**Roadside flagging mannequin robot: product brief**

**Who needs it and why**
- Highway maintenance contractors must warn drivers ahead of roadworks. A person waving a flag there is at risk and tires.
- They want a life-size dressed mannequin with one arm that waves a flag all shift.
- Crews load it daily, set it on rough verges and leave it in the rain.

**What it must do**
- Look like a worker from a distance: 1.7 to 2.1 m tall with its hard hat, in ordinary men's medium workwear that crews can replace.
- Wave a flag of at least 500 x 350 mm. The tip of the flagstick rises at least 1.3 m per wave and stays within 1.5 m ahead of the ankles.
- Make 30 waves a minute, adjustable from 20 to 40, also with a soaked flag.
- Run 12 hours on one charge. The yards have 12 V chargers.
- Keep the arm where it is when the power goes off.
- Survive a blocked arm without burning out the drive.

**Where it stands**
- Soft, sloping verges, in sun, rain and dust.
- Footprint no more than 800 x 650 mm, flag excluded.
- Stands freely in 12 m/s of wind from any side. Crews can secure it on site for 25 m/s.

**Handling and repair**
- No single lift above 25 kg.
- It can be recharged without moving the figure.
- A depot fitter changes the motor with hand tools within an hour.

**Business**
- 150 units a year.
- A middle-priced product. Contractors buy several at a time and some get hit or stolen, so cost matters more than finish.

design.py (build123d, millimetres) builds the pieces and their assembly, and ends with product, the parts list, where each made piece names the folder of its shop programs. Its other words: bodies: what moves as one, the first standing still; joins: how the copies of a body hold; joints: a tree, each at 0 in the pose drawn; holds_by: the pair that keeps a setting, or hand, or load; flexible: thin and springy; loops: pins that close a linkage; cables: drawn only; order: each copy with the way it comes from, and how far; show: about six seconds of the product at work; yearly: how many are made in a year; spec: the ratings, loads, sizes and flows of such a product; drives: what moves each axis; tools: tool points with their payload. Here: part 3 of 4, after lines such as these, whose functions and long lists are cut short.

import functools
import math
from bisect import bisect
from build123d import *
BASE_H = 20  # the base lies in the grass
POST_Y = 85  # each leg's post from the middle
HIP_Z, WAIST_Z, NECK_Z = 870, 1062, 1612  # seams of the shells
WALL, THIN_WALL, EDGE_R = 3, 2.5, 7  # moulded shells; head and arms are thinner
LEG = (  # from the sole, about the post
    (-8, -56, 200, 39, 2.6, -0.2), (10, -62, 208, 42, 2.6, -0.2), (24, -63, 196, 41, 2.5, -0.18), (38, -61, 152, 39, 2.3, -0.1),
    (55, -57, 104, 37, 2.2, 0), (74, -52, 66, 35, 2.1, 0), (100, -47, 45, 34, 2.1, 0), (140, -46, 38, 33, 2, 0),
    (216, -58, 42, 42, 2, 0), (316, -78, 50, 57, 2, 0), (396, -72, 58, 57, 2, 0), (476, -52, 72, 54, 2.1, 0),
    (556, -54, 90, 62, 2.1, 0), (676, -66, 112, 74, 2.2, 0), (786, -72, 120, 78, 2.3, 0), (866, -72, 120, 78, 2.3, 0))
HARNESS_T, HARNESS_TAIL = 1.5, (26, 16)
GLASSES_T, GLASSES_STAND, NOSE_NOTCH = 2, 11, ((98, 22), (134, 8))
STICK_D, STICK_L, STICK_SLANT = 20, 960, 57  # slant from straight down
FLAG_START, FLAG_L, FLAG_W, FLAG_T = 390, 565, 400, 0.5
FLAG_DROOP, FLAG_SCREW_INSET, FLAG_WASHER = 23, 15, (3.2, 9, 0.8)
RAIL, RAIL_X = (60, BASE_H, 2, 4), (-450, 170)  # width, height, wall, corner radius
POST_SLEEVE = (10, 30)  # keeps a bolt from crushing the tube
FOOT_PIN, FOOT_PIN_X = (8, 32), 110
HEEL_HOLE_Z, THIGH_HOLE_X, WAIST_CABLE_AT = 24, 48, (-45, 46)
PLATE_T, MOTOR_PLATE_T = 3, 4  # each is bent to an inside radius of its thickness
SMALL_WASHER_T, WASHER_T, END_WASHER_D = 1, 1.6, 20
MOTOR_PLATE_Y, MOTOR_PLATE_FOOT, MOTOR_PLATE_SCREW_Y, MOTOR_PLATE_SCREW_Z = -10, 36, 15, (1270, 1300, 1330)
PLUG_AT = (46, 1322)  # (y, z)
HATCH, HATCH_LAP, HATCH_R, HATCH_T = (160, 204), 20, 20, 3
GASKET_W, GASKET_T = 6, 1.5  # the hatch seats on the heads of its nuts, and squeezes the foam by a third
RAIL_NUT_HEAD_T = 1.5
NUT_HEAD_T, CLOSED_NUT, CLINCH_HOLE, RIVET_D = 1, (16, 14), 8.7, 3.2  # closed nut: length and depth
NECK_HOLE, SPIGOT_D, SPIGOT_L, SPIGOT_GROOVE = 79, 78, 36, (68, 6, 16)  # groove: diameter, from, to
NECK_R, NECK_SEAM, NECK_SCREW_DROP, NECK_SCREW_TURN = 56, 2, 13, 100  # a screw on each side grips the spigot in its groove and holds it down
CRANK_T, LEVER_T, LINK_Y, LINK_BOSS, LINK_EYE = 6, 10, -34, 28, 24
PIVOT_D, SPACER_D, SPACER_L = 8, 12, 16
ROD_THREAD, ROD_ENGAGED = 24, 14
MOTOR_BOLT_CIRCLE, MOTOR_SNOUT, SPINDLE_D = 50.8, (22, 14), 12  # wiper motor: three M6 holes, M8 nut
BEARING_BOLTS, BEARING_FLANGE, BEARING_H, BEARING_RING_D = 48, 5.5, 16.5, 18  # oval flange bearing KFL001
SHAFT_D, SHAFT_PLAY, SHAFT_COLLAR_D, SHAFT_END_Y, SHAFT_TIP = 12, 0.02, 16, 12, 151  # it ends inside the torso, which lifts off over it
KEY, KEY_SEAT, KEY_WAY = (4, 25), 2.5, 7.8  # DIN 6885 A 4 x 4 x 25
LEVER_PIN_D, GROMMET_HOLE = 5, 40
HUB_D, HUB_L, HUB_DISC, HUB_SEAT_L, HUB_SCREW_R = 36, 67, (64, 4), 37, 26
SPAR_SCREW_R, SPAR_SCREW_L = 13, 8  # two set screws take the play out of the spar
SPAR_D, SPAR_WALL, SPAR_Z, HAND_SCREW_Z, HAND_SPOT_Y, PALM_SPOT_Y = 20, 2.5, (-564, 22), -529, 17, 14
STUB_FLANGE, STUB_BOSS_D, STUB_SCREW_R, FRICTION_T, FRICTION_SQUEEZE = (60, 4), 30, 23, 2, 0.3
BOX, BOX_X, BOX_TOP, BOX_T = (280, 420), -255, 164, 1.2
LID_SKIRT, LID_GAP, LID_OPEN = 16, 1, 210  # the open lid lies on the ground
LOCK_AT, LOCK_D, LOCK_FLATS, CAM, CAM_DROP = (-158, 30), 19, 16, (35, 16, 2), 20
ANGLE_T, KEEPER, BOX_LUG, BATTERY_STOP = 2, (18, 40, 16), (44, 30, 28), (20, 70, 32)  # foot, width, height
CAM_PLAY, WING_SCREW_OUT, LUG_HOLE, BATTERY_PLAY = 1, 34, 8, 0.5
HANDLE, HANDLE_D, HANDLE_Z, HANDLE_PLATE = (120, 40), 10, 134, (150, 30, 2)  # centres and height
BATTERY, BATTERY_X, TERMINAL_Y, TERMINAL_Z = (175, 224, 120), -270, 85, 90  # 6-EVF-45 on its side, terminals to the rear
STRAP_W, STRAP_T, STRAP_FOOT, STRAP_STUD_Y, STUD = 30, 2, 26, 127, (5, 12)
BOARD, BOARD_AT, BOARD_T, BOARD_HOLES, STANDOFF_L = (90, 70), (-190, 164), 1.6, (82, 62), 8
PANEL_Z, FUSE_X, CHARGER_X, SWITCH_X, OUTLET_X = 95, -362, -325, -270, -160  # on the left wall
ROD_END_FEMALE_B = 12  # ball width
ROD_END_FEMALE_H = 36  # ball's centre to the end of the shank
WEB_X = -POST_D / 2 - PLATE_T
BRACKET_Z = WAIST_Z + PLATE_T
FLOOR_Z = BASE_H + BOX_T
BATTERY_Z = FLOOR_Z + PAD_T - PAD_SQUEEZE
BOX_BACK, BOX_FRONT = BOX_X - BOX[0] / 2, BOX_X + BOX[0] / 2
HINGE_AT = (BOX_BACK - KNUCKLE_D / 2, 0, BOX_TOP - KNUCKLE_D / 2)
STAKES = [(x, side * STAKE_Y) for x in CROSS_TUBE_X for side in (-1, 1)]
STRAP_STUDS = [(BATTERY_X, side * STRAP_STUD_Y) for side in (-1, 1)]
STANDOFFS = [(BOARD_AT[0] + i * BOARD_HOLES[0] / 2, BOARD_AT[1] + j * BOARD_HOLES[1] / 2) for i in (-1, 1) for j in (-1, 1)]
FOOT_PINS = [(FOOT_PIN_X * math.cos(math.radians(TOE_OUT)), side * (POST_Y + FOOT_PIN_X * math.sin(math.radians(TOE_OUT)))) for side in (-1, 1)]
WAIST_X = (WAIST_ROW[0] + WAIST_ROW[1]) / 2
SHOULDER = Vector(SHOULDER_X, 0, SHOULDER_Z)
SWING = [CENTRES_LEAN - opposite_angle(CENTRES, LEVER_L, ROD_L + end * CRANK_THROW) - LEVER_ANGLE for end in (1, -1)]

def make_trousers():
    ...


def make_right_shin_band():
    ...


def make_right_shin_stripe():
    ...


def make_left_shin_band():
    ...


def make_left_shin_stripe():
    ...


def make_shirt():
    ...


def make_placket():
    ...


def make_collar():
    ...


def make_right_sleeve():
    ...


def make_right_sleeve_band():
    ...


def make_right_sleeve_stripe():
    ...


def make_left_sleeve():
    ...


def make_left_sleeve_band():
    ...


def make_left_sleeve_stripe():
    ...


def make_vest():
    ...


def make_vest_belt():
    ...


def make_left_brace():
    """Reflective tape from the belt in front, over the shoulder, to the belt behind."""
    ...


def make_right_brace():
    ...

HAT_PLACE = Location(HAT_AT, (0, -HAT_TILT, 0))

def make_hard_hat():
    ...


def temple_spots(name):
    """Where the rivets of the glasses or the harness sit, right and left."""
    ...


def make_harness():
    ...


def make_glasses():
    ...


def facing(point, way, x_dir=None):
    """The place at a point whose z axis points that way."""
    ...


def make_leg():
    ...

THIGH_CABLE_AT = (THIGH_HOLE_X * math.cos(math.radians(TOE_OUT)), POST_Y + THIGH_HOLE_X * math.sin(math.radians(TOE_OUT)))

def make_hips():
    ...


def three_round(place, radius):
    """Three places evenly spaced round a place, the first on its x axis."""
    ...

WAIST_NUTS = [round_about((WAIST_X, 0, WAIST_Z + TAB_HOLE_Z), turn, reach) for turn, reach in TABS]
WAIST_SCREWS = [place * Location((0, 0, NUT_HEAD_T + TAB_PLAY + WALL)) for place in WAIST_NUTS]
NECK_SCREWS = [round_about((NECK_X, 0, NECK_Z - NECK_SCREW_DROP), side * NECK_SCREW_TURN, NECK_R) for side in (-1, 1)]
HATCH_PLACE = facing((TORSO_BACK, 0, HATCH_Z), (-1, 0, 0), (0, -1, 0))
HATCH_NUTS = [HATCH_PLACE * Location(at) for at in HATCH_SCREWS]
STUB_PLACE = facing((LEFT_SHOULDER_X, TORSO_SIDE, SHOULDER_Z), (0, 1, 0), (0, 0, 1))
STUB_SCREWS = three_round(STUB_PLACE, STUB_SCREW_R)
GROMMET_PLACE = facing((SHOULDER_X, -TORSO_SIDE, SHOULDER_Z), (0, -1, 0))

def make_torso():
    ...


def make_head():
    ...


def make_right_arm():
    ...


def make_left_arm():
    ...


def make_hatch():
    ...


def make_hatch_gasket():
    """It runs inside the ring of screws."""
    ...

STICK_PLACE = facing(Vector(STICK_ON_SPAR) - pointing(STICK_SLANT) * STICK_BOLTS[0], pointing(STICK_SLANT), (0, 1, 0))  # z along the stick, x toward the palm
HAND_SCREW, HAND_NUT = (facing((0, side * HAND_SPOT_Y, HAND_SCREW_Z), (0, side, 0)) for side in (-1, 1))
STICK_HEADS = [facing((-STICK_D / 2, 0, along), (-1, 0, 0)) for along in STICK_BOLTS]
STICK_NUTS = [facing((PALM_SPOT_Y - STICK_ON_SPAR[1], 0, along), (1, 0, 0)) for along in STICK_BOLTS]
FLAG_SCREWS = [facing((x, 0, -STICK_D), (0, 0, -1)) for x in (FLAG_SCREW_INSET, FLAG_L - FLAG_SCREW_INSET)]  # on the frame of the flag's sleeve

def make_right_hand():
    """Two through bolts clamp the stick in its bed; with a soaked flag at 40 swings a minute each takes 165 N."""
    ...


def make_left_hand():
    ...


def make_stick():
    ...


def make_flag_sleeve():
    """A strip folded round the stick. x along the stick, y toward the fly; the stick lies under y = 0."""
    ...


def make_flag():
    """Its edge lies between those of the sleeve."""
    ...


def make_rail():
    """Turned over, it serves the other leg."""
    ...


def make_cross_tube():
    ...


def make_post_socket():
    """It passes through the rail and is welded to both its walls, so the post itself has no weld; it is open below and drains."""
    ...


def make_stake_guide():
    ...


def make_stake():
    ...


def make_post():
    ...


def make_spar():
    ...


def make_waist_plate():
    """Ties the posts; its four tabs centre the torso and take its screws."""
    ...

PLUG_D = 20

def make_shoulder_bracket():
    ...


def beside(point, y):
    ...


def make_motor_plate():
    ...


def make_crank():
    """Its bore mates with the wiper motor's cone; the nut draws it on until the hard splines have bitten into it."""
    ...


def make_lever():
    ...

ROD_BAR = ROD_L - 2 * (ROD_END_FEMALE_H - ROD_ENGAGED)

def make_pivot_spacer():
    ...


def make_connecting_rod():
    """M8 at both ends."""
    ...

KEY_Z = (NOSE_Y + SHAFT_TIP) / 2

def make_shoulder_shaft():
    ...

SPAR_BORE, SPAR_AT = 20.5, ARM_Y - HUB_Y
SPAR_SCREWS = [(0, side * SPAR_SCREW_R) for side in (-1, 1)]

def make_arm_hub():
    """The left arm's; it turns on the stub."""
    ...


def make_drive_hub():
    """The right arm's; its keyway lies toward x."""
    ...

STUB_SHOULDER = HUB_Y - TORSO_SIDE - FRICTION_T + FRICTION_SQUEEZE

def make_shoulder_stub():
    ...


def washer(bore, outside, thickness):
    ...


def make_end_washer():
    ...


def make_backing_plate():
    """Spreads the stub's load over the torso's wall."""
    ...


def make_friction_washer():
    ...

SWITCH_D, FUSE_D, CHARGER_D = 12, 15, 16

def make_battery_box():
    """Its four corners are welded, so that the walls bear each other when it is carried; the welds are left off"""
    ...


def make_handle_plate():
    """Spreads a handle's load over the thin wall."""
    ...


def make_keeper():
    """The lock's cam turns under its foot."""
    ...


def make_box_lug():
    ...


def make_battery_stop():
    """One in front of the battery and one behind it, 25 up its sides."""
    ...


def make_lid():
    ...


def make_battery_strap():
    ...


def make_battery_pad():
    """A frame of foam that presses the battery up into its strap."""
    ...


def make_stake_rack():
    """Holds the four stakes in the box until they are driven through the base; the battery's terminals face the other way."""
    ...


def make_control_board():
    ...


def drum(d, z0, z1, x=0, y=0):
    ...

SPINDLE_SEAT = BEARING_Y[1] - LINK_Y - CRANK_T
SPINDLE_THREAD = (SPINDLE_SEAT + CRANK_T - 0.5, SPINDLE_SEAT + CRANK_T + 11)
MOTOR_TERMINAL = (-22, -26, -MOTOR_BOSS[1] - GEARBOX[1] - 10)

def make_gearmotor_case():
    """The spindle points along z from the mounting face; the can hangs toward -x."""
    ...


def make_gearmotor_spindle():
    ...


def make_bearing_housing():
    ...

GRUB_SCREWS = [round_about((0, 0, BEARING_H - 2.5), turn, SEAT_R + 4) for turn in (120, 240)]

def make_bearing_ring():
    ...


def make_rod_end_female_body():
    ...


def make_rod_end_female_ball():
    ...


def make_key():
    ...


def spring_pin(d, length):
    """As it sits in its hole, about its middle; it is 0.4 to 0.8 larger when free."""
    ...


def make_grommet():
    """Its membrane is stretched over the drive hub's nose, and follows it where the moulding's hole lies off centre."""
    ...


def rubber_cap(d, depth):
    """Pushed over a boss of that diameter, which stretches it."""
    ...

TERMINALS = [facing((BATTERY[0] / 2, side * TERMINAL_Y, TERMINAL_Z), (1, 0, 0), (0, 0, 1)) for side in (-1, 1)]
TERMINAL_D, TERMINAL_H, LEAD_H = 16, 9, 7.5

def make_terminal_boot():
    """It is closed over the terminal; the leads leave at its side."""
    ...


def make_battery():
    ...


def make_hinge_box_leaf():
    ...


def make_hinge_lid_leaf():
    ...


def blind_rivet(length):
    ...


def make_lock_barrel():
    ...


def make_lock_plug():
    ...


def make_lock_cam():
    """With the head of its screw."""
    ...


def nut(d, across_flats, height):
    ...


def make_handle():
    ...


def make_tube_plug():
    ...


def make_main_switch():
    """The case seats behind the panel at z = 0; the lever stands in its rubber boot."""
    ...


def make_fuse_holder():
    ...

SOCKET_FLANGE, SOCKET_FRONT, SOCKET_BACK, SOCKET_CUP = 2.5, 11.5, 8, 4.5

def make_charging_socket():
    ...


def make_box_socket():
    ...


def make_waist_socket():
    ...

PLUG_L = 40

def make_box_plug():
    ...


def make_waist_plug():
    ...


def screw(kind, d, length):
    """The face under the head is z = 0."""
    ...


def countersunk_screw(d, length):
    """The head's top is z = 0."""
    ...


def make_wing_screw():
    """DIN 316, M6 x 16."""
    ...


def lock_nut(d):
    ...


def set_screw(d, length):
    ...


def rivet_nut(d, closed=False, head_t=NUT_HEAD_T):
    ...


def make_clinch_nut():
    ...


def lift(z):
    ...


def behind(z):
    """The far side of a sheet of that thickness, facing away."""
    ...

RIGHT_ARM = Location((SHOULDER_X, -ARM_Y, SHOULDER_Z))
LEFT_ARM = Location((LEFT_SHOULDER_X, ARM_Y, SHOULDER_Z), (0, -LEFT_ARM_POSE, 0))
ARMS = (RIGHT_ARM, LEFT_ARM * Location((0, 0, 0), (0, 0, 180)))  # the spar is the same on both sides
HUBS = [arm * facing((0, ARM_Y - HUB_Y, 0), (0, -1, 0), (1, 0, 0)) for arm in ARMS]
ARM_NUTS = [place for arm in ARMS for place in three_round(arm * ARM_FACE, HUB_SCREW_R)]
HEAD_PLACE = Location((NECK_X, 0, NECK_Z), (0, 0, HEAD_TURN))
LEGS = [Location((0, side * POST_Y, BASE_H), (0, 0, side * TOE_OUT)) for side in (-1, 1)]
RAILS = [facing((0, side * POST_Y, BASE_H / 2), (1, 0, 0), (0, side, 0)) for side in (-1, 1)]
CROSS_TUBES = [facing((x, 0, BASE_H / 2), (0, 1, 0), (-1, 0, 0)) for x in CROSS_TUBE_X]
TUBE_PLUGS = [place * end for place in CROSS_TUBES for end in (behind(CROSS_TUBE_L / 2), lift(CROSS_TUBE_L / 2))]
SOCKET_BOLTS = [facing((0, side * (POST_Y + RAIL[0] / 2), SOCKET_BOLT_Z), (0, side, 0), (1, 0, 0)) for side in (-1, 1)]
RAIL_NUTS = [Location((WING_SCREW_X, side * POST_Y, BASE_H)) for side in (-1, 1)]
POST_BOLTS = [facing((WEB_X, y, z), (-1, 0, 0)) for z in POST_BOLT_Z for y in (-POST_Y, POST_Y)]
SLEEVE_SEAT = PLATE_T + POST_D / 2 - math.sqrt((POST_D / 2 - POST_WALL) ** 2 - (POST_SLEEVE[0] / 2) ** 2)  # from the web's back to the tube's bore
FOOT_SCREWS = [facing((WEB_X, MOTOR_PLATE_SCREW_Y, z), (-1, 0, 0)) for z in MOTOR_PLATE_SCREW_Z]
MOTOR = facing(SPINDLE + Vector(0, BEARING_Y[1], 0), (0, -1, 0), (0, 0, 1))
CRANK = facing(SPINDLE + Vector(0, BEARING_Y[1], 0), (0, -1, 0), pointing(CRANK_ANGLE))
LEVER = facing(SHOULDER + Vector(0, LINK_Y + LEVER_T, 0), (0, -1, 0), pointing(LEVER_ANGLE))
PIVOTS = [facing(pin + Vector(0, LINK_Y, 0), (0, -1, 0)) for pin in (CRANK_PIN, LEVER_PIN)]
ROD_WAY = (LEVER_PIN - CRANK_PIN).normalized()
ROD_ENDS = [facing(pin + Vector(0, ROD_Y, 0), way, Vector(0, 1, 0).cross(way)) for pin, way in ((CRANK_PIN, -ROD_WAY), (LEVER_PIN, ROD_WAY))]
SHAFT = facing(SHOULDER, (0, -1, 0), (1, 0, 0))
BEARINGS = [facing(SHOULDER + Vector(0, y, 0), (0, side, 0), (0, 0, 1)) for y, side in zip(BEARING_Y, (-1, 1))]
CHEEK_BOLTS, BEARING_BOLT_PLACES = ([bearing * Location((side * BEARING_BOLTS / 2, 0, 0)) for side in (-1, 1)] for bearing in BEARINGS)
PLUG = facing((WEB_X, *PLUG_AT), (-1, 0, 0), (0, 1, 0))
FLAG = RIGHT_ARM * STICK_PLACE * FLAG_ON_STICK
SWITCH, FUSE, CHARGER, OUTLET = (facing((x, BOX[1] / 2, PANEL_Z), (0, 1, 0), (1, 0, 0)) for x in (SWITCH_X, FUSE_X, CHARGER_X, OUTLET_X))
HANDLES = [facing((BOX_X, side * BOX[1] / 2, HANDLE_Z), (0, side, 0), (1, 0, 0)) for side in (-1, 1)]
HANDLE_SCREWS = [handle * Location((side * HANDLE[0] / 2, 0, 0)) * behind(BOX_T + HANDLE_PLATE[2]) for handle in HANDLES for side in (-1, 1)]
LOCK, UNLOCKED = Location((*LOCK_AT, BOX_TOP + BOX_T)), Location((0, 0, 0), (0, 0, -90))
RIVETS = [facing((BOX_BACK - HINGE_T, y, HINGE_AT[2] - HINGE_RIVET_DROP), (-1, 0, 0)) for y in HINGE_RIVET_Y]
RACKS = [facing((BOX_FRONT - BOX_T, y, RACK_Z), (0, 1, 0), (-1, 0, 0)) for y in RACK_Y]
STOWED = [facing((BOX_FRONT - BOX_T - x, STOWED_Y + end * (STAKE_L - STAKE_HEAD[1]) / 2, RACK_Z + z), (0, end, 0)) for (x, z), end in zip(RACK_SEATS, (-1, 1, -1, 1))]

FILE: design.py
BATTERY_PLACE = Location((BATTERY_X, 0, BATTERY_Z), 180)
BATTERY_STOPS = [Location((BATTERY_X, 0, FLOOR_Z), turn) * Location((-BATTERY[0] / 2 - BATTERY_PLAY, 0, 0)) for turn in (0, 180)]
BOARD_Z = BASE_H + STANDOFF_L
STRAP_NUTS = [Location((x, y, FLOOR_Z + STRAP_T)) for x, y in STRAP_STUDS]
STICK_WASHERS = [RIGHT_ARM * STICK_PLACE * place for place in STICK_HEADS + STICK_NUTS]

if __name__ == "__main__":
    rail, cross_tube, post_socket, stake_guide, tube_plug = make_rail(), make_cross_tube(), make_post_socket(), make_stake_guide(), make_tube_plug()
    stake, post, leg, spar, end_washer = make_stake(), make_post(), make_leg(), make_spar(), make_end_washer()
    rack, box_lug, battery_stop, wing_screw = make_stake_rack(), make_box_lug(), make_battery_stop(), make_wing_screw()
    handle, handle_plate = make_handle(), make_handle_plate()
    spacer, rod_end, ball, housing, ring = make_pivot_spacer(), make_rod_end_female_body(), make_rod_end_female_ball(), make_bearing_housing(), make_bearing_ring()
    rivet, temple_rivet, grub, spar_screw = blind_rivet(5), blind_rivet(8), set_screw(4, 4), set_screw(5, SPAR_SCREW_L)
    foot_pin, sleeve, boot, stud = spring_pin(*FOOT_PIN), washer(6.4, *POST_SLEEVE), make_terminal_boot(), drum(STUD[0], 0, STUD[1])
    standoff, jam_nut, socket_nut = washer(3, 4.2, STANDOFF_L), nut(8, 13, 4), nut(PLUG_D, 23, 3)
    nut_m4, nut_m5, nut_m6, nut_m8 = map(lock_nut, (4, 5, 6, 8))
    clinch_nut, hatch_nut, arm_nut, wall_nut, rail_nut = make_clinch_nut(), rivet_nut(4, closed=True), rivet_nut(4), rivet_nut(5), rivet_nut(6, head_t=RAIL_NUT_HEAD_T)
    washer_m5, washer_m6, flag_washer = washer(5.3, 10, SMALL_WASHER_T), washer(6.4, 12, WASHER_T), washer(*FLAG_WASHER)
    post_bolt, socket_bolt, hub_screw, flag_screw = screw("hexagon", 6, 45), screw("hexagon", 6, 70), countersunk_screw(4, 16), screw("tapping", 2.9, 13)
    board_screw, shell_screw, hand_screw, waist_screw, stick_bolt = (screw("pan", *size) for size in ((3, 6), (4, 16), (4, 40), (5, 16), (5, 55)))
    handle_screw, motor_screw, cheek_screw, bearing_screw = (screw("button", *size) for size in ((5, 10), (6, 12), (6, 16), (6, 20)))
    assembly = Compound(children=[
        *[place * rail for place in RAILS],  # Rail
        *[place * cross_tube for place in CROSS_TUBES],  # Cross tube
        *[Location((0, y, 0)) * post_socket for y in (-POST_Y, POST_Y)],  # Post socket
        *[Location(at) * stake_guide for at in STAKES],  # Stake guide
        *[place * tube_plug for place in TUBE_PLUGS],  # Tube plug
        *[place * rail_nut for place in RAIL_NUTS],  # Rail nut
        *[Location((0, y, 0)) * post for y in (-POST_Y, POST_Y)],  # Post
        *[place * socket_bolt for place in SOCKET_BOLTS],  # Socket bolt
        *[Location((x, y, FOOT_PIN[1] / 2)) * foot_pin for x, y in FOOT_PINS],  # Foot pin
        *[place * leg for place in LEGS],  # Leg
        Location() * make_hips(),  # Hips-1
        Location((WAIST_X, 0, WAIST_Z)) * make_waist_plate(),  # Waist plate-1
        *[place * wall_nut for place in WAIST_NUTS],  # Rivet nut
        facing((WEB_X, 0, BRACKET_Z), (1, 0, 0), (0, 0, 1)) * make_shoulder_bracket(),  # Shoulder bracket-1
        *[place * washer_m6 for place in POST_BOLTS],  # Washer
        *[place * lift(WASHER_T) * post_bolt for place in POST_BOLTS],  # Post bolt
        *[place * behind(SLEEVE_SEAT) * sleeve for place in POST_BOLTS],  # Post sleeve
        *[place * behind(SLEEVE_SEAT + POST_SLEEVE[1]) * nut_m6 for place in POST_BOLTS],  # Lock nut M6
        beside(SHOULDER, MOTOR_PLATE_Y) * make_motor_plate(),  # Motor plate-1
        *[place * behind(PLATE_T + MOTOR_PLATE_T) * clinch_nut for place in FOOT_SCREWS],  # Clinch nut
        *[place * behind(PLATE_T) * clinch_nut for place in CHEEK_BOLTS],  # Clinch nut
        MOTOR * make_gearmotor_case(),  # Gearmotor case-1
        CRANK * make_gearmotor_spindle(),  # Gearmotor spindle-1
        *[place * motor_screw for place in three_round(MOTOR * lift(MOTOR_PLATE_T), MOTOR_BOLT_CIRCLE / 2) + FOOT_SCREWS],  # Motor screw
        CRANK * lift(SPINDLE_SEAT) * make_crank(),  # Crank-1
        CRANK * lift(SPINDLE_SEAT + CRANK_T) * nut_m8,  # Lock nut M8-1
        LEVER * make_lever(),  # Lever-1
        *[place * behind(t) * nut_m8 for place, t in zip(PIVOTS, (CRANK_T, LEVER_T))],  # Lock nut M8
        *[place * spacer for place in PIVOTS],  # Pivot spacer
        *[place * ball for place in ROD_ENDS],  # Rod end ball
        PIVOTS[0] * lift(SPACER_L + ROD_END_FEMALE_B) * screw("button", 8, 45),  # Crank screw-1
        PIVOTS[1] * lift(SPACER_L + ROD_END_FEMALE_B) * screw("socket", 8, 50),  # Lever screw-1
        *[place * rod_end for place in ROD_ENDS],  # Rod end
        *[place * behind(ROD_END_FEMALE_H) * jam_nut for place in ROD_ENDS],  # Jam nut
        ROD_ENDS[0] * behind(ROD_END_FEMALE_H - ROD_ENGAGED) * make_connecting_rod(),  # Connecting rod-1
        *[place * housing for place in BEARINGS],  # Bearing housing
        *[place * ring for place in BEARINGS],  # Bearing ring
        *[bearing * place * grub for bearing in BEARINGS for place in GRUB_SCREWS],  # Grub screw
        *[place * lift(BEARING_FLANGE) * cheek_screw for place in CHEEK_BOLTS],  # Cheek screw
        *[place * behind(MOTOR_PLATE_T) * bearing_screw for place in BEARING_BOLT_PLACES],  # Bearing screw
        *[place * lift(BEARING_FLANGE) * nut_m6 for place in BEARING_BOLT_PLACES],  # Lock nut M6
        *[place * behind(RAIL[0]) * nut_m6 for place in SOCKET_BOLTS],  # Lock nut M6
        SHAFT * make_shoulder_shaft(),  # Shoulder shaft-1
        LEVER * facing((0, 0, LEVER_T / 2), (0, 1, 0)) * spring_pin(LEVER_PIN_D, LINK_BOSS),  # Spring pin-1
        SHAFT * facing((SHAFT_D / 2 - KEY_SEAT, 0, KEY_Z), (1, 0, 0), (0, 0, 1)) * make_key(),  # Key-1
        PLUG * make_waist_socket(),  # Waist socket-1
        PLUG * behind(PLATE_T) * socket_nut,  # Waist socket nut-1
        PLUG * make_waist_plug(),  # Waist plug-1
        Location() * make_torso(),  # Torso-1
        *[place * waist_screw for place in WAIST_SCREWS],  # Waist screw
        GROMMET_PLACE * make_grommet(),  # Grommet-1
        *[place * hatch_nut for place in HATCH_NUTS],  # Hatch nut
        HATCH_PLACE * lift(NUT_HEAD_T - GASKET_T) * make_hatch_gasket(),  # Hatch gasket-1
        HATCH_PLACE * lift(NUT_HEAD_T) * make_hatch(),  # Hatch-1
        *[place * lift(NUT_HEAD_T + HATCH_T) * shell_screw for place in HATCH_NUTS],  # Shell screw
        STUB_PLACE * make_shoulder_stub(),  # Shoulder stub-1
        *[place * lift(STUB_FLANGE[1]) * shell_screw for place in STUB_SCREWS],  # Shell screw
        STUB_PLACE * behind(WALL) * make_backing_plate(),  # Backing plate-1
        *[place * behind(WALL + PLATE_T) * nut_m4 for place in STUB_SCREWS],  # Lock nut M4
        STUB_PLACE * lift(STUB_SHOULDER) * make_friction_washer(),  # Friction washer-1
        RIGHT_ARM * make_right_arm(),  # Right arm-1
        LEFT_ARM * make_left_arm(),  # Left arm-1
        HUBS[0] * make_drive_hub(),  # Drive hub-1
        HUBS[1] * make_arm_hub(),  # Arm hub-1
        *[place * arm_nut for place in ARM_NUTS],  # Arm nut
        *[place * lift(NUT_HEAD_T + HUB_DISC[1]) * hub_screw for place in ARM_NUTS],  # Hub screw
        *[arm * spar for arm in ARMS],  # Spar
        *[place * Location((x, y, SPAR_AT + SPAR_D / 2 + SPAR_SCREW_L)) * spar_screw for place in HUBS for x, y in SPAR_SCREWS],  # Spar screw
        *[place * lift(HUB_L) * end_washer for place in HUBS],  # End washer
        HUBS[0] * lift(HUB_L + PLATE_T) * screw("socket", 5, 110),  # Draw screw-1
        HUBS[1] * lift(HUB_L + PLATE_T) * screw("socket", 5, 40),  # End screw-1
        RIGHT_ARM * make_right_hand(),  # Right hand-1
        LEFT_ARM * make_left_hand(),  # Left hand-1
        *[arm * HAND_SCREW * hand_screw for arm in ARMS],  # Hand screw
        *[arm * HAND_NUT * nut_m4 for arm in ARMS],  # Lock nut M4
        RIGHT_ARM * STICK_PLACE * make_stick(),  # Stick-1
        *[place * washer_m5 for place in STICK_WASHERS],  # Small washer
        *[place * lift(SMALL_WASHER_T) * stick_bolt for place in STICK_WASHERS[:2]],  # Stick bolt
        *[place * lift(SMALL_WASHER_T) * nut_m5 for place in STICK_WASHERS[2:]],  # Lock nut M5
        FLAG * make_flag_sleeve(),  # Flag sleeve-1
        FLAG * lift(-FLAG_T) * make_flag(),  # Flag-1
        *[FLAG * place * lift(FLAG_T) * flag_washer for place in FLAG_SCREWS],  # Flag washer
        *[FLAG * place * lift(FLAG_T + FLAG_WASHER[2]) * flag_screw for place in FLAG_SCREWS],  # Flag screw

        HEAD_PLACE * make_head(),  # Head-1
        *[place * wall_nut for place in NECK_SCREWS],  # Rivet nut
        *[place * lift(SPIGOT_GROOVE[0] / 2 + 25 - NECK_R) * screw("pan", 5, 25) for place in NECK_SCREWS],  # Neck screw
        HEAD_PLACE * make_glasses(),  # Glasses-1
        HEAD_PLACE * make_harness(),  # Hat harness-1
        HEAD_PLACE * HAT_PLACE * make_hard_hat(),  # Hard hat-1
        *[HEAD_PLACE * Location(place) * lift(t) * temple_rivet for name, t in (("glasses", GLASSES_T), ("harness", HARNESS_T)) for place in temple_spots(name)],  # Temple rivet
        Location() * make_trousers(),  # Trousers-1
        Location() * make_right_shin_band(),  # Right shin band-1
        Location() * make_right_shin_stripe(),  # Right shin stripe-1
        Location() * make_left_shin_band(),  # Left shin band-1
        Location() * make_left_shin_stripe(),  # Left shin stripe-1
        Location() * make_shirt(),  # Shirt-1
        Location() * make_collar(),  # Collar-1
        Location() * make_placket(),  # Placket-1
        RIGHT_ARM * make_right_sleeve(),  # Right sleeve-1
        RIGHT_ARM * make_right_sleeve_band(),  # Right sleeve band-1
        RIGHT_ARM * make_right_sleeve_stripe(),  # Right sleeve stripe-1
        LEFT_ARM * make_left_sleeve(),  # Left sleeve-1
        LEFT_ARM * make_left_sleeve_band(),  # Left sleeve band-1
        LEFT_ARM * make_left_sleeve_stripe(),  # Left sleeve stripe-1
        Location() * make_vest(),  # Vest-1
        Location() * make_vest_belt(),  # Vest belt-1
        Location() * make_right_brace(),  # Right brace-1
        Location() * make_left_brace(),  # Left brace-1
        Location((BOX_X, 0, BASE_H)) * make_battery_box(),  # Battery box-1
        Location((BOX_FRONT - BOX_T, LOCK_AT[1], BOX_TOP - CAM_DROP + CAM_PLAY)) * make_keeper(),  # Keeper-1
        *[Location((BOX_BACK, y, BASE_H + RAIL_NUT_HEAD_T)) * box_lug for y in (-POST_Y, POST_Y)],  # Box lug
        *[place * lift(RAIL_NUT_HEAD_T + ANGLE_T) * wing_screw for place in RAIL_NUTS],  # Wing screw
        *[place * handle for place in HANDLES],  # Handle
        *[place * behind(BOX_T) * handle_plate for place in HANDLES],  # Handle plate
        *[place * handle_screw for place in HANDLE_SCREWS],  # Handle screw
        *[place * battery_stop for place in BATTERY_STOPS],  # Battery stop
        *[Location((x, y, BASE_H)) * stud for x, y in STRAP_STUDS],  # Strap stud
        *[place * washer_m5 for place in STRAP_NUTS],  # Small washer
        *[place * lift(SMALL_WASHER_T) * nut_m5 for place in STRAP_NUTS],  # Lock nut M5
        Location((BATTERY_X, 0, FLOOR_Z)) * make_battery_pad(),  # Battery pad-1
        BATTERY_PLACE * make_battery(),  # Battery-1
        *[BATTERY_PLACE * place * boot for place in TERMINALS],  # Terminal boot
        Location((BATTERY_X, 0, FLOOR_Z)) * make_battery_strap(),  # Battery strap-1
        *[Location((x, y, BASE_H)) * standoff for x, y in STANDOFFS],  # Standoff
        Location((*BOARD_AT, BOARD_Z)) * make_control_board(),  # Control board-1
        *[Location((x, y, BOARD_Z + BOARD_T)) * board_screw for x, y in STANDOFFS],  # Board screw
        SWITCH * lift(-BOX_T) * make_main_switch(),  # Main switch-1
        SWITCH * nut(SWITCH_D, 14, 2.5),  # Main switch nut-1
        FUSE * make_fuse_holder(),  # Fuse holder-1
        FUSE * behind(BOX_T) * nut(FUSE_D, 19, 4),  # Fuse holder nut-1
        CHARGER * make_charging_socket(),  # Charging socket-1
        CHARGER * behind(BOX_T) * nut(CHARGER_D, 18, 2),  # Charging socket nut-1
        CHARGER * lift(SOCKET_FLANGE) * rubber_cap(CHARGER_D, SOCKET_FRONT - SOCKET_FLANGE),  # Charging cap-1
        OUTLET * make_box_socket(),  # Box socket-1
        OUTLET * behind(BOX_T) * socket_nut,  # Box socket nut-1
        OUTLET * make_box_plug(),  # Box plug-1
        *[place * rack for place in RACKS],  # Stake rack
        *[place * stake for place in STOWED],  # Stake
        Location((BOX_X, 0, BOX_TOP)) * make_lid(),  # Lid-1
        Location(HINGE_AT) * make_hinge_box_leaf(),  # Hinge box leaf-1
        Location(HINGE_AT) * make_hinge_lid_leaf(),  # Hinge lid leaf-1
        *[place * rivet for place in RIVETS],  # Blind rivet
        LOCK * make_lock_barrel(),  # Lock barrel-1
        LOCK * behind(BOX_T) * nut(LOCK_D, 22, 3.5),  # Lock nut-1
        LOCK * UNLOCKED * make_lock_plug(),  # Lock plug-1
        LOCK * UNLOCKED * lift(-CAM_DROP - BOX_T) * make_lock_cam(),  # Lock cam-1
    ])


# ================================================================ Product
def made(name, material, finish, **more):
    return {name: {"folder": name.lower().replace(" ", "_"), "material": material, "finish": finish, **more}}


def unit(bought, *parts):
    """The pieces of a bought unit, each (name, material, finish, grams, threads...)."""
    return {name: {"bought": bought, "material": material, "finish": finish, "grams": grams, **({"threads": list(threads)} if threads else {})}
            for name, material, finish, grams, *threads in parts}


def thread(male, d, pitch, z0, z1, x=0, y=0):
    return {"male": male, "d": d, "pitch": pitch, "from": [x, y, z0], "to": [x, y, z1]}


def copies(name, *numbers):
    return [f"{name}-{n}" for n in numbers]


def run_of(name, first, last):
    return copies(name, *range(first, last + 1))


def put(names, way, travel):
    return {"put": names, "from": [round(v, 4) for v in way], "travel": travel}


def put_on(name):
    """Shirt and vest are unbuttoned, drawn over the arms and closed again; their sleeves, collar and tapes are sewn on, and go on with them"""
    return {"put": [name], "in_place": "opened"}


def pull_on(name):
    """The legs are threaded through the trousers, whose tapes are sewn on, before the figure stands in its base."""
    return {"put": [name], "in_place": "threaded"}


def out_of(place):
    return Plane(place).z_dir


def grub_steps(n):
    return [put([name], out_of(BEARINGS[n - 1] * place), 20) for name, place in zip(copies("Grub screw", 2 * n - 1, 2 * n), GRUB_SCREWS)]


def arm_steps(n, side, arm, out, hub_name, end_screw):
    return [{"group": f"{side} arm", "steps": [
        {"put": [f"{side} arm-1"]}, put(run_of("Arm nut", 3 * n - 2, 3 * n), -out, 15), put([hub_name], -out, 70),
        put(run_of("Hub screw", 3 * n - 2, 3 * n), -out, 20), put([f"Spar-{n}"], -out_of(arm), 540), put(run_of("Spar screw", 2 * n - 1, 2 * n), out, 40),
        put([f"{side} hand-1"], -out_of(arm), 60), put([f"Hand screw-{n}"], out, 45), put([f"Lock nut M4-{n + 3}"], -out, 15)]},
        put([f"@{side} arm"], out, 70), put([f"End washer-{n}"], out, 35), put([end_screw], out, 145)]


def on_frame(point, way=None):
    return ["frame", list(point), *([list(way.normalized())] if way else [])]


def wire(finish, *points, d=3):
    """A point is (x, y, z), or ((x, y, z), direction)."""
    return {"d": d, "finish": finish, "through": [on_frame(*p) if len(p) == 2 else on_frame(p) for p in points]}


def point_of(place, *local):
    return tuple((place * Location(local)).position)


SKIN, HAND_TONE, ORANGE, LIME, SILVER, BLUE = "#b98572 plastic", "#8f7462 plastic", "#e2601a fabric", "#c6ea3a fabric", "#a3abb3 fabric", "#0f2c8c fabric"
BLACK, ZINC, FLAG_ORANGE = "#1b1e24 paint", "zinc steel", "#ee5a2a fabric"
STEEL, STRONG_STEEL, ALLOY_STEEL = "mild steel S235", "structural steel S355", "alloy steel 42CrMo4"  # the last as sold, quenched and tempered
X, Y, Z = Vector(1, 0, 0), Vector(0, 1, 0), Vector(0, 0, 1)
SHIRT_NAME, VEST_NAME, TROUSERS_NAME = "work shirt, long sleeves, with reflective bands", "high-visibility vest with reflective tape", "work trousers with reflective bands"
RIGHT_SLEEVE, LEFT_SLEEVE = ([f"{side} sleeve{part}-1" for part in ("", " band", " stripe")] for side in ("Right", "Left"))
SHIN_TAPES = [f"{side} shin {part}-1" for side in ("Right", "Left") for part in ("band", "stripe")]
VEST_TAPES = ["Vest belt-1", "Right brace-1", "Left brace-1"]
INTO_BOX = [[-20, 0, 0], [0, 0, 120]]  # down past the keeper, then toward the front wall
OVER_SHAFT = [[0, 0, 150], [0, -26, 120], [0, 0, 170]]  # the torso's waist passes the shaft's end a little to the right
ACROSS = [0, -1, 0]  # a positive turn raises an arm forward

TERMINAL_X, TERMINAL_LEVEL = BATTERY_X - BATTERY[0] / 2 - LEAD_H, BATTERY_Z + TERMINAL_Z
BOARD_TERMINALS = {"supply": -22, "motor": 20}  # x on the board, along its right edge
TERMINAL_PITCH, TERMINAL_EDGE = 5.08, 6


def board_terminal(name, pin):
    return (BOARD_AT[0] + BOARD_TERMINALS[name] + pin * TERMINAL_PITCH, BOARD_AT[1] - BOARD[1] / 2 + TERMINAL_EDGE, BOARD_Z + BOARD_T + 1.5)


def from_battery(side):
    """From a terminal, out through the side of its boot."""
    return [((TERMINAL_X, side * TERMINAL_Y + run, TERMINAL_LEVEL), Y) for run in (5, 16)]


FUSE_IN, FUSE_OUT = (point_of(FUSE, x, 0, -44) for x in (-3.5, 3.5))
SWITCH_IN, SWITCH_OUT = (point_of(SWITCH, x, 0, -28 - BOX_T) for x in (-9.5, 9.5))
CHARGE_PLUS, CHARGE_MINUS = (point_of(CHARGER, side * CHARGER_D / 4, 0, -SOCKET_BACK - SOCKET_CUP) for side in (-1, 1))
OUTLET_CUPS = [point_of(OUTLET, side * PLUG_D / 4, 0, -SOCKET_BACK - SOCKET_CUP) for side in (-1, 1)]
MOTOR_LEADS = [point_of(MOTOR, MOTOR_TERMINAL[0] + x, -MOTOR_TERMINAL[1], MOTOR_TERMINAL[2]) for x in (5, -5)]
SOCKET_CUPS = [point_of(PLUG, side * PLUG_D / 4, 0, -SOCKET_BACK - SOCKET_CUP) for side in (-1, 1)]
SOCKET_THREADS = (thread(True, PLUG_D, 1, 0, -SOCKET_BACK), thread(True, PLUG_D, 1, 4, SOCKET_FRONT))

product = {
    "name": "Road-work flagger mannequin robot",
    "yearly": 150,
    "pieces": {
        **made("Rail", STRONG_STEEL, BLACK), **made("Cross tube", STRONG_STEEL, BLACK), **made("Post socket", STRONG_STEEL, BLACK), **made("Stake guide", STEEL, BLACK),
        **made("Post", STRONG_STEEL, ZINC), **made("Stake", STEEL, ZINC),
        **made("Leg", "HDPE", HAND_TONE), **made("Hips", "HDPE", SKIN), **made("Torso", "HDPE", SKIN), **made("Head", "HDPE", SKIN),
        **made("Right arm", "HDPE", SKIN), **made("Left arm", "HDPE", SKIN), **made("Right hand", "ASA", HAND_TONE), **made("Left hand", "ASA", HAND_TONE),
        **made("Hatch", "ABS", SKIN), **made("Hatch gasket", "foam", "black foam"),
        **made("Waist plate", STEEL, ZINC), **made("Shoulder bracket", STEEL, ZINC), **made("Motor plate", STRONG_STEEL, ZINC), **made("Backing plate", STEEL, ZINC),
        **made("Crank", STRONG_STEEL, ZINC), **made("Lever", STRONG_STEEL, ZINC), **made("Pivot spacer", "stainless steel 303", "stainless steel"),
        **made("Connecting rod", "stainless steel 304", "stainless steel", threads=[thread(True, 8, 1.25, 0, ROD_THREAD), thread(True, 8, 1.25, ROD_BAR, ROD_BAR - ROD_THREAD)]),
        **made("Shoulder shaft", ALLOY_STEEL, ZINC), **made("Shoulder stub", ALLOY_STEEL, ZINC), **made("End washer", STRONG_STEEL, ZINC),
        **made("Drive hub", "aluminium 6061-T6", "aluminium"), **made("Arm hub", "aluminium 6061-T6", "aluminium"),
        **made("Friction washer", "rubber EPDM", "black rubber"), **made("Spar", "aluminium 6063-T6", "aluminium"),
        **made("Stick", "pine", "#33291f paint"), **made("Flag", "fabric", FLAG_ORANGE), **made("Flag sleeve", "fabric", FLAG_ORANGE),
        **made("Battery box", "steel DC01", BLACK), **made("Lid", "steel DC01", BLACK), **made("Keeper", "steel DC01", BLACK), **made("Battery strap", STEEL, ZINC),
        **made("Box lug", "steel DC01", BLACK), **made("Battery stop", "steel DC01", BLACK), **made("Handle plate", STEEL, ZINC),
        **made("Battery pad", "foam", "black foam"), **made("Stake rack", "rubber EPDM", "black rubber"), **made("Control board", "FR4", "green plastic"),
        **unit("wiper motor with worm gearbox 60:1, 12 V 60 W, 60 rpm unloaded, 40 rpm at 5 N m running, 15 N m stalled, with thermal cut-out, splined cone with M8 nut",
               ("Gearmotor case", "aluminium A380", "#55585c paint", 1300,
                *[thread(False, 6, 1, 0, -12, p.position.X, p.position.Y) for p in three_round(Location(), MOTOR_BOLT_CIRCLE / 2)]),
               ("Gearmotor spindle", "steel C45", "bright steel", 58, thread(True, 8, 1.25, *SPINDLE_THREAD))),
        **unit("oval flanged bearing unit KFL001, sealed, shaft 12, bolts 48 apart", ("Bearing housing", "zinc", "zinc", 55),
               ("Bearing ring", "bearing steel 100Cr6", "bright steel", 16,
                *[{"male": False, "d": 4, "pitch": 0.7, "from": list(point_of(p, 0, 0, -1)), "to": list(point_of(p, 0, 0, -4))} for p in GRUB_SCREWS])),
        **unit("female rod end M8, right-hand, bore 8, 10 kN", ("Rod end", ZINC, ZINC, 32.7, thread(False, 8, 1.25, -ROD_END_FEMALE_H, 16 - ROD_END_FEMALE_H)),
               ("Rod end ball", "bearing steel", "chrome", 10.3)),
        **unit("parallel key DIN6885 A 4 x 4 x 25, steel C45", ("Key", "steel C45", "bright steel", 3)),
        **unit("spring pin ISO8752 5 x 28", ("Spring pin", "spring steel", "blackened steel", 2.6)),
        **unit("spring pin ISO8752 8 x 32, stainless", ("Foot pin", "stainless spring steel 301", "stainless steel", 7.6)),
        **unit("tube end plug or cap, plug for tube 30 x 20 x 1-2", ("Tube plug", "polyethylene", "black plastic", 3.7)),
        **unit("wing screw M6 x 16, DIN 316, zinc steel", ("Wing screw", ZINC, ZINC, 14.2, thread(True, 6, 1, 0, -16))),
        **unit("bow handle, 10 round, 120 centres, 40 high, tapped M5, black anodised",
               ("Handle", "aluminium 6061-T6", "black aluminium", 36, *[thread(False, 5, 0.8, 0, 12, side * HANDLE[0] / 2) for side in (-1, 1)])),
        **unit("steel distance sleeve 10 x 6.4 x 30, zinc-plated", ("Post sleeve", ZINC, ZINC, 11)),
        **unit("membrane grommet for a 40 mm hole, 3 mm panel, for 22 to 28 mm", ("Grommet", "rubber EPDM", "black rubber", 3.4)),
        **unit("push-on rubber boot for a 16 mm terminal, side entry", ("Terminal boot", "rubber EPDM", "black rubber", 2.1)),
        **unit("push-on rubber dust cap, 16 mm", ("Charging cap", "rubber EPDM", "black rubber", 1.9)),
        **unit("large or penny washer ISO7093 M3, 9 x 0.8, zinc steel", ("Flag washer", ZINC, ZINC, 0.35)),
        **unit("blind rivet nut M6, flat head, sheet 0.5-3, steel", ("Rail nut", ZINC, ZINC, 4.28, thread(False, 6, 1, -7.5, -14))),
        **unit("blind rivet nut M5, flat head, sheet 0.5-3, steel", ("Rivet nut", ZINC, ZINC, 2, thread(False, 5, 0.8, -6.5, -12))),
        **unit("blind rivet nut M4, flat head, sheet 0.5-3, steel", ("Arm nut", ZINC, ZINC, 1.38, thread(False, 4, 0.7, -5.5, -10))),
        **unit("closed-end rivet nut M4 x 16, watertight, steel", ("Hatch nut", ZINC, ZINC, 2.2, thread(False, 4, 0.7, -5.5, -CLOSED_NUT[1]))),
        **unit("aluminium pop rivet, 3.2 mm, low head, for a grip of 2 mm", ("Blind rivet", "aluminium", "aluminium", 0.13)),
        **unit("aluminium pop rivet, 3.2 mm, low head, for a grip of 5 mm", ("Temple rivet", "aluminium", "aluminium", 0.18)),
        **unit("sealed lead-acid battery 12 V 45 Ah, AGM, 224 x 120 x 175", ("Battery", "ABS", "#3a3d42 plastic", 12500)),
        **unit("toggle switch M12 with rubber boot, on-off, SPST, 20 A 12 V DC", ("Main switch", "thermoset plastic", "black plastic", 28, thread(True, SWITCH_D, 1, 0.5, 12)),
               ("Main switch nut", "brass", "nickel plated", 1.5, thread(False, SWITCH_D, 1, 0, 2.5))),
        **unit("panel fuse holder 6.3 x 32, sealed, 20 A, with a 10 A slow fuse", ("Fuse holder", "bakelite", "black plastic", 14, thread(True, FUSE_D, 1, 0, -12)),
               ("Fuse holder nut", "PA6", "black plastic", 1, thread(False, FUSE_D, 1, 0, 4))),
        **unit("circular connector, 16 mm panel socket, front-mounted, 2 female contacts, 10 A", ("Charging socket", "zinc", "nickel plated", 10, thread(True, CHARGER_D, 1, 0, -SOCKET_BACK)),
               ("Charging socket nut", "brass", "nickel plated", 1.3, thread(False, CHARGER_D, 1, 0, 2))),
        **unit("circular connector, 20 mm panel socket, 2 pins, 25 A", ("Waist socket", "zinc", "nickel plated", 15, *SOCKET_THREADS),
               ("Waist socket nut", "brass", "nickel plated", 3, thread(False, PLUG_D, 1, 0, 3))),
        **unit("circular connector, 20 mm cable plug, 2 female contacts, 25 A", ("Waist plug", "zinc", "nickel plated", 28, thread(False, PLUG_D, 1, 4, SOCKET_FRONT))),
        **unit("circular connector, 20 mm panel socket, sealed, 2 female contacts, 25 A", ("Box socket", "zinc", "nickel plated", 18, *SOCKET_THREADS),
               ("Box socket nut", "brass", "nickel plated", 3, thread(False, PLUG_D, 1, 0, 3))),
        **unit("circular connector, 20 mm cable plug with cable clamp, sealed, 2 pins, 25 A", ("Box plug", "zinc", "nickel plated", 26, thread(False, PLUG_D, 1, 4, SOCKET_FRONT))),
        **unit("piano hinge 32 x 0.8, 300 long, plain steel", ("Hinge box leaf", STEEL, BLACK, 42), ("Hinge lid leaf", STEEL, BLACK, 34)),
        **unit("quarter-turn cylinder lock, barrel 19 x 21, with a screw-on cam 35", ("Lock barrel", "zinc", "chrome", 24, thread(True, LOCK_D, 1, 0, -CAM_DROP)),
               ("Lock nut", ZINC, ZINC, 4, thread(False, LOCK_D, 1, 0, 3.5)), ("Lock plug", "zinc", "chrome", 16), ("Lock cam", ZINC, ZINC, 11)),
        **unit("hard hat with front peak and harness", ("Hard hat", "HDPE", "#465c78 plastic", 310)),
        "Hat harness": {"bought": "hard hat with front peak and harness", "material": "LDPE", "finish": "#9a9c98 plastic", "grams": 40, "flexible": True},
        **unit("dark wraparound safety glasses", ("Glasses", "PC", "#17141a plastic", 25)),
        **unit(TROUSERS_NAME, ("Trousers", "fabric", BLUE, 430), *[(name[:-2], "fabric", LIME if "band" in name else SILVER, 7) for name in SHIN_TAPES]),
        **unit(SHIRT_NAME, ("Shirt", "fabric", ORANGE, 150), ("Collar", "fabric", ORANGE, 25), ("Placket", "fabric", ORANGE, 5),
               *[(name[:-2], "fabric", finish, grams) for sleeve in (RIGHT_SLEEVE, LEFT_SLEEVE) for name, finish, grams in zip(sleeve, (ORANGE, LIME, SILVER), (55, 5, 3))]),
        **unit(VEST_NAME, ("Vest", "fabric", LIME, 85), *[(name[:-2], "fabric", SILVER, 15) for name in VEST_TAPES]),
        **{name: {"bought": size} for name, size in {
            "Grub screw": "ISO4026 M4x4", "Spar screw": "ISO4026 M5x8", "Post bolt": "ISO4017 M6x45", "Socket bolt": "ISO4017 M6x70", "Washer": "ISO7089 M6", "Small washer": "ISO7089 M5",
            "Lock nut M4": "ISO10511 M4", "Lock nut M5": "ISO7040 M5", "Lock nut M6": "ISO7040 M6", "Lock nut M8": "ISO7040 M8", "Jam nut": "ISO4035 M8",
            "Clinch nut": "CLINCH M6", "Strap stud": "STUD M5x12", "Standoff": "STANDOFF M3x8",
            "Handle screw": "ISO7380 M5x10", "Motor screw": "ISO7380 M6x12", "Cheek screw": "ISO7380 M6x16", "Bearing screw": "ISO7380 M6x20",
            "Crank screw": "ISO7380 M8x45", "Lever screw": "ISO4762 M8x50", "End screw": "ISO4762 M5x40", "Draw screw": "ISO4762 M5x110", "Hub screw": "ISO10642 M4x16",
            "Waist screw": "ISO7045 M5x16", "Neck screw": "ISO7045 M5x25", "Stick bolt": "ISO7045 M5x55", "Shell screw": "ISO7045 M4x16", "Hand screw": "ISO7045 M4x40",
            "Board screw": "ISO7045 M3x6", "Flag screw": "TAPPING 2.9x13"}.items()},
        # Machine screws without a lock nut are locked: in drive, hubs and handles by threadlocker, in the shells by a nylon patch; no join names this
    },
    "bodies": {
        "frame": ["Rail-1"],
        "crank": ["Gearmotor spindle-1", "Crank-1", "Lock nut M8-1", "Lock nut M8-2", "Pivot spacer-1", "Rod end ball-1", "Crank screw-1"],
        "rod": ["Connecting rod-1", *copies("Rod end", 1, 2), *copies("Jam nut", 1, 2)],
        "right arm": ["Shoulder shaft-1", *copies("Bearing ring", 1, 2), *copies("Grub screw", 1, 2, 3, 4), "Lever-1", "Spring pin-1", "Lock nut M8-3", "Pivot spacer-2", "Rod end ball-2", "Lever screw-1", "Key-1",
                      "Drive hub-1", "End washer-1", "Draw screw-1", "Right arm-1", *run_of("Arm nut", 1, 3), *run_of("Hub screw", 1, 3), "Spar-1", *copies("Spar screw", 1, 2),
                      "Right hand-1", "Hand screw-1", "Lock nut M4-4", "Stick-1", *run_of("Small washer", 1, 4), *copies("Stick bolt", 1, 2), *copies("Lock nut M5", 1, 2),
                      "Flag-1", "Flag sleeve-1", *copies("Flag washer", 1, 2), *copies("Flag screw", 1, 2), *RIGHT_SLEEVE],
        "left arm": ["Arm hub-1", "Left arm-1", *run_of("Arm nut", 4, 6), *run_of("Hub screw", 4, 6), "Spar-2", *copies("Spar screw", 3, 4),
                     "Left hand-1", "Hand screw-2", "Lock nut M4-5", *LEFT_SLEEVE],
        "head": ["Head-1", "Glasses-1", "Hat harness-1", "Hard hat-1", *run_of("Temple rivet", 1, 4)],
        "lid": ["Lid-1", "Hinge lid leaf-1", "Lock barrel-1", "Lock nut-1"],
        "lock": ["Lock plug-1", "Lock cam-1"],
    },
    "joins": [
        # MIG all round, in a jig; the beads under the base are ground flush
        *[[rail, cross, "weld"] for rail in copies("Rail", 1, 2) for cross in copies("Cross tube", 1, 2)], *[[f"Post socket-{n}", f"Rail-{n}", "weld"] for n in (1, 2)],
        *[[f"Stake guide-{n}", f"Cross tube-{(n + 1) // 2}", "weld"] for n in (1, 2, 3, 4)],
        ["Shoulder bracket-1", "Waist plate-1", "weld"],  # MIG fillets
        ["Hinge lid leaf-1", "Lid-1", "weld"], *[[name, "Battery box-1", "weld"] for name in ("Keeper-1", *copies("Box lug", 1, 2), *copies("Battery stop", 1, 2))],  # spot welds
        *[[f"Foot pin-{n}", f"Rail-{n}", "press"] for n in (1, 2)], *[[f"Tube plug-{n}", f"Cross tube-{(n + 1) // 2}", "press"] for n in (1, 2, 3, 4)],
        *[[name, "Battery box-1", "press"] for name in run_of("Standoff", 1, 4) + copies("Strap stud", 1, 2)],
        *[[name, "Motor plate-1", "press"] for name in run_of("Clinch nut", 1, 3)], *[[name, "Shoulder bracket-1", "press"] for name in copies("Clinch nut", 4, 5)],
        ["Spring pin-1", "Lever-1", "press"], ["Flag-1", "Flag sleeve-1", "sew"],  # two rows of stitches through all three layers
        *[[name, "Battery-1", "press"] for name in copies("Terminal boot", 1, 2)], ["Charging cap-1", "Charging socket-1", "press"], ["Grommet-1", "Torso-1", "snap"],
        *[[name, wall, "crimp"] for wall, names in {
            "Rail-1": ["Rail nut-1"], "Rail-2": ["Rail nut-2"],
            "Waist plate-1": run_of("Rivet nut", 1, 4), "Torso-1": [*copies("Rivet nut", 5, 6), *run_of("Hatch nut", 1, 8)], "Right arm-1": run_of("Arm nut", 1, 3),
            "Left arm-1": run_of("Arm nut", 4, 6), "Head-1": run_of("Temple rivet", 1, 4), "Battery box-1": run_of("Blind rivet", 1, 3)}.items() for name in names],
        *[[name, "Battery box-1", "glue"] for name in ("Battery pad-1", *copies("Stake rack", 1, 2))],  # contact adhesive
        ["Hatch gasket-1", "Hatch-1", "glue"],  # the foam is self-adhesive
        *[[name, holder, "snap"] for name in copies("Stake", 1, 2, 3, 4) for holder in copies("Stake rack", 1, 2)],
        ["Trousers-1", "Hips-1", "tie"],
        # The garments hang on the figure and are buttoned; each sleeve is sewn to the shirt, and twists there as its arm turns
        ["Shirt-1", "Torso-1", "rests"], ["Vest-1", "Shirt-1", "rests"], ["Right sleeve-1", "Right arm-1", "rests"], ["Left sleeve-1", "Left arm-1", "rests"],
    ],
    "joints": [
        {"name": "crank", "type": "hinge", "on": "frame", "moves": "crank", "at": list(CRANK.position), "axis": ACROSS},
        {"name": "rod", "type": "hinge", "on": "crank", "moves": "rod", "at": list(ROD_ENDS[0].position), "axis": ACROSS},
        {"name": "right shoulder", "type": "hinge", "on": "frame", "moves": "right arm", "at": list(BEARINGS[0].position), "axis": ACROSS,
         "range": [round(SWING[0] - 0.005, 2), round(SWING[1] + 0.005, 2)]},  # the linkage's two dead centres
        # The bare left arm turns all round; dressed, it goes only as far as its sleeve lets it
        {"name": "left shoulder", "type": "hinge", "on": "frame", "moves": "left arm", "at": list(HUBS[1].position), "axis": ACROSS, "holds_by": ["Friction washer-1", "Arm hub-1"]},
        {"name": "neck", "type": "hinge", "on": "frame", "moves": "head", "at": list(HEAD_PLACE.position), "axis": [0, 0, 1], "holds_by": ["Neck screw-1", "Head-1"]},
        {"name": "lid", "type": "hinge", "on": "frame", "moves": "lid", "at": list(HINGE_AT), "axis": ACROSS, "range": [0, LID_OPEN], "holds_by": "hand"},
        {"name": "lock", "type": "hinge", "on": "lid", "moves": "lock", "at": list(LOCK.position), "axis": [0, 0, 1], "range": [0, 90], "holds_by": ["Lock barrel-1", "Lock plug-1"]},
    ],
    "loops": [{"between": ["rod", "right arm"], "at": list(ROD_ENDS[1].position), "axis": ACROSS}],
    "drives": [{"joint": "crank", "by": ["Gearmotor case-1", "Gearmotor spindle-1"], "rated": 5, "peak": 15, "speed": 240}],
    "tools": [{"on": "Stick-1", "at": list(point_of(RIGHT_ARM * STICK_PLACE, 0, 0, STICK_L)), "payload_kg": 0.2}],
    # One rail: 12 V from the 45 Ah battery, up to 3.4 A on average, 6.8 A at the motor's rated torque, 16.5 A stalled; cores (2 mm2, thin-wall), plugs, switch and board bear 16.5 A for good.
    # Battery plus -> 80 mm of lead -> 10 A fuse -> main switch (the stop: it cuts board and motor off) -> board J1; battery minus -> board J1.
    # Charging socket: plus behind the fuse, minus to the battery; it is live with the switch off.
    # Gearmotor: the board's PWM stage (J2, cut off under 10.8 V, since a shift can take 90% of the charge) -> box socket and plug -> two-core cable through left heel, leg and hips -> waist plug -> motor.
    # That cable is drawn down from the waist with a pull wire, and then gets its lower plug.
    # Above a mean of about 5 A in the motor (a jammed arm, at any set speed) the board rests it for 3 to 4 s and tries again; the motor has its own thermal cut-out too.
    # There is no brake, encoder, sensor or fan, and no cable crosses a moving joint.
    "cables": [
        wire("red rubber", *from_battery(1), (FUSE_IN, Y)),
        wire("red rubber", (FUSE_OUT, -Y), ((-320, 142, 84), X), (SWITCH_IN, Y)),
        wire("red rubber", (FUSE_OUT, -Y), ((-344, 150, 97), X), (CHARGE_PLUS, Y)),
        wire("red rubber", (SWITCH_OUT, -Y), (-248, 146, 90), (-218, 122, 66), (-212, 120, 42), (board_terminal("supply", 0), Y)),
        wire("black rubber", *from_battery(-1), (-374, 0, 88), ((-372, 100, 68), Y), ((-340, 130, 64), X), ((-240, 128, 76), X), ((-206, 118, 48), -Z), (board_terminal("supply", 1), Y)),
        wire("black rubber", *from_battery(-1), (-378, 0, 96), ((-377, 100, 78), Y), ((-348, 130, 72), X), ((-321, 168, 80), Y), (CHARGE_MINUS, Y)),
        *[wire(finish, (board_terminal("motor", pin), -Y), ((cup[0] - 5, 118, 50), Z), ((cup[0], 160, PANEL_Z - 4), Y), (cup, Y))
          for pin, (finish, cup) in enumerate(zip(("red rubber", "black rubber"), OUTLET_CUPS))],
        wire("black rubber", (point_of(OUTLET, 0, 0, PLUG_L), Y), ((-126, 284, 80), X), ((-92, 246, 56), -Y), ((-92, 110, BASE_H + HEEL_HOLE_Z), -Y),
             (point_of(LEGS[1], LEG[2][1] + 3, 0, HEEL_HOLE_Z), X), ((-28, POST_Y - 3, 100), Z), ((-25, POST_Y, 400), Z),
             (0, POST_Y + 30, 600), ((*THIGH_CABLE_AT, HIP_Z - 20), Z), ((*THIGH_CABLE_AT, HIP_Z + 15), Z), (10, 52, 965), ((*WAIST_CABLE_AT, WAIST_Z - 15), Z),
             ((*WAIST_CABLE_AT, WAIST_Z + 20), Z), (-64, PLUG_AT[0], 1200), ((-82, PLUG_AT[0], PLUG_AT[1] - 26), Z), (point_of(PLUG, 0, 0, PLUG_L), X), d=7),
        *[wire(finish, (cup, X), ((cup[0] + 14, cup[1] + 14, cup[2]), Y), ((21, cup[1] + 34, (cup[2] + lead[2]) / 2), -Z), (lead, -Y))
          for finish, cup, lead in zip(("red rubber", "black rubber"), SOCKET_CUPS, MOTOR_LEADS)],
    ],
    "order": [
        {"put": ["Cross tube-1"]}, put(copies("Rail", 1, 2), X, 20), put(["Cross tube-2"], X, 20), put(copies("Post socket", 1, 2), Z, 25), put(run_of("Stake guide", 1, 4), Z, 25),
        put(copies("Tube plug", 1, 3), -Y, 20), put(copies("Tube plug", 2, 4), Y, 20), put(copies("Rail nut", 1, 2), Z, 20), put(copies("Foot pin", 1, 2), Z, 25),
        # Later, too, the trousers come off over the feet: two bolts free the figure from its base.
        {"group": "legs", "steps": [
            {"put": ["Hips-1"]}, put(copies("Leg", 1, 2), -Z, 20), put(copies("Post", 1, 2), -Z, 1240),
            *map(pull_on, ["Trousers-1", *SHIN_TAPES])]},
        put(["@legs"], Z, 120),
        put(["Socket bolt-1"], -Y, 75), put(["Lock nut M6-7"], Y, 15), put(["Socket bolt-2"], Y, 75), put(["Lock nut M6-8"], -Y, 15),

        # The drive is built, locked and run on the bench. For a new motor, the right arm (one screw) and the torso (four) come off, and five screws free the whole drive.
        {"group": "chest frame", "steps": [
            {"put": ["Waist plate-1"]}, put(["Shoulder bracket-1"], Z, 40),
            *[put([name], out_of(place), 15) for name, place in zip(run_of("Rivet nut", 1, 4), WAIST_NUTS)],
            put(copies("Clinch nut", 4, 5), Y, 10), put(["Waist socket-1"], -X, 20), put(["Waist socket nut-1"], X, 20),
            {"group": "drive", "steps": [
                {"put": ["Motor plate-1"]}, put(run_of("Clinch nut", 1, 3), X, 10),
                put(["Bearing housing-2", "Bearing ring-2"], Y, 20), put(copies("Bearing screw", 1, 2), -Y, 25), put(copies("Lock nut M6", 5, 6), Y, 15),
                put(["Gearmotor case-1", "Gearmotor spindle-1"], Y, 45), put(copies("Motor screw", 1, 2, 3), -Y, 20),
                {"group": "shaft", "steps": [{"put": ["Shoulder shaft-1"]}, put(["Lever-1"], Y, 50), put(["Spring pin-1"], -Plane(LEVER).y_dir, 35)]},  # on a press
                put(["@shaft"], -Y, 30),
                {"group": "linkage", "steps": [
                    {"put": ["Connecting rod-1"]}, put(["Jam nut-1"], -ROD_WAY, 25), put(["Jam nut-2"], ROD_WAY, 25),
                    put(["Rod end-1", "Rod end ball-1"], -ROD_WAY, 20), put(["Rod end-2", "Rod end ball-2"], ROD_WAY, 20),
                    put(["Crank screw-1", "Lever screw-1"], -Y, 55), put(copies("Pivot spacer", 1, 2), Y, 40), put(["Crank-1"], Y, 25), put(["Lock nut M8-2"], Y, 15)]},
                put(["@linkage"], -Y, 30), put(["Lock nut M8-1"], -Y, 15), put(["Lock nut M8-3"], Y, 15),
                put(["Bearing housing-1", "Bearing ring-1"], -Y, 50), put(["Key-1"], X, 10)]},
            put(["@drive"], X, 130), put(run_of("Motor screw", 4, 6), -X, 15), put(copies("Cheek screw", 1, 2), -Y, 20), *grub_steps(1), *grub_steps(2)]},
        put(["@chest frame"], Z, 190),
        put(run_of("Post sleeve", 1, 4), X, 35), put(run_of("Washer", 1, 4), -X, 10), put(run_of("Post bolt", 1, 4), -X, 50), put(run_of("Lock nut M6", 1, 4), X, 15),
        put(["Waist plug-1"], -X, 20),
        {"group": "torso", "steps": [
            {"put": ["Torso-1"]}, put(["Grommet-1"], -Y, 10), put(run_of("Hatch nut", 1, 8), -X, 20),
            *[put([name], out_of(place), 15) for name, place in zip(copies("Rivet nut", 5, 6), NECK_SCREWS)],
            put(["Shoulder stub-1"], Y, 10), put(run_of("Shell screw", 9, 11), Y, 20), put(["Friction washer-1"], Y, 45),
            *[{"put": names, "path": [[0, -100, 0], [0, 0, -440]]} for names in (["Backing plate-1"], run_of("Lock nut M4", 1, 3))]]},
        {"put": ["@torso"], "path": OVER_SHAFT}, *[put([name], out_of(place), 15) for name, place in zip(copies("Waist screw", 1, 2, 3, 4), WAIST_SCREWS)],
        {"group": "hatch", "steps": [{"put": ["Hatch-1"]}, put(["Hatch gasket-1"], X, 10)]}, put(["@hatch"], -X, 25), put(run_of("Shell screw", 1, 8), -X, 25),
        *arm_steps(1, "Right", RIGHT_ARM, -Y, "Drive hub-1", "Draw screw-1"), *arm_steps(2, "Left", LEFT_ARM, Y, "Arm hub-1", "End screw-1"),
        *map(put_on, ["Shirt-1", "Collar-1", "Placket-1", *RIGHT_SLEEVE, *LEFT_SLEEVE, "Vest-1", *VEST_TAPES]),
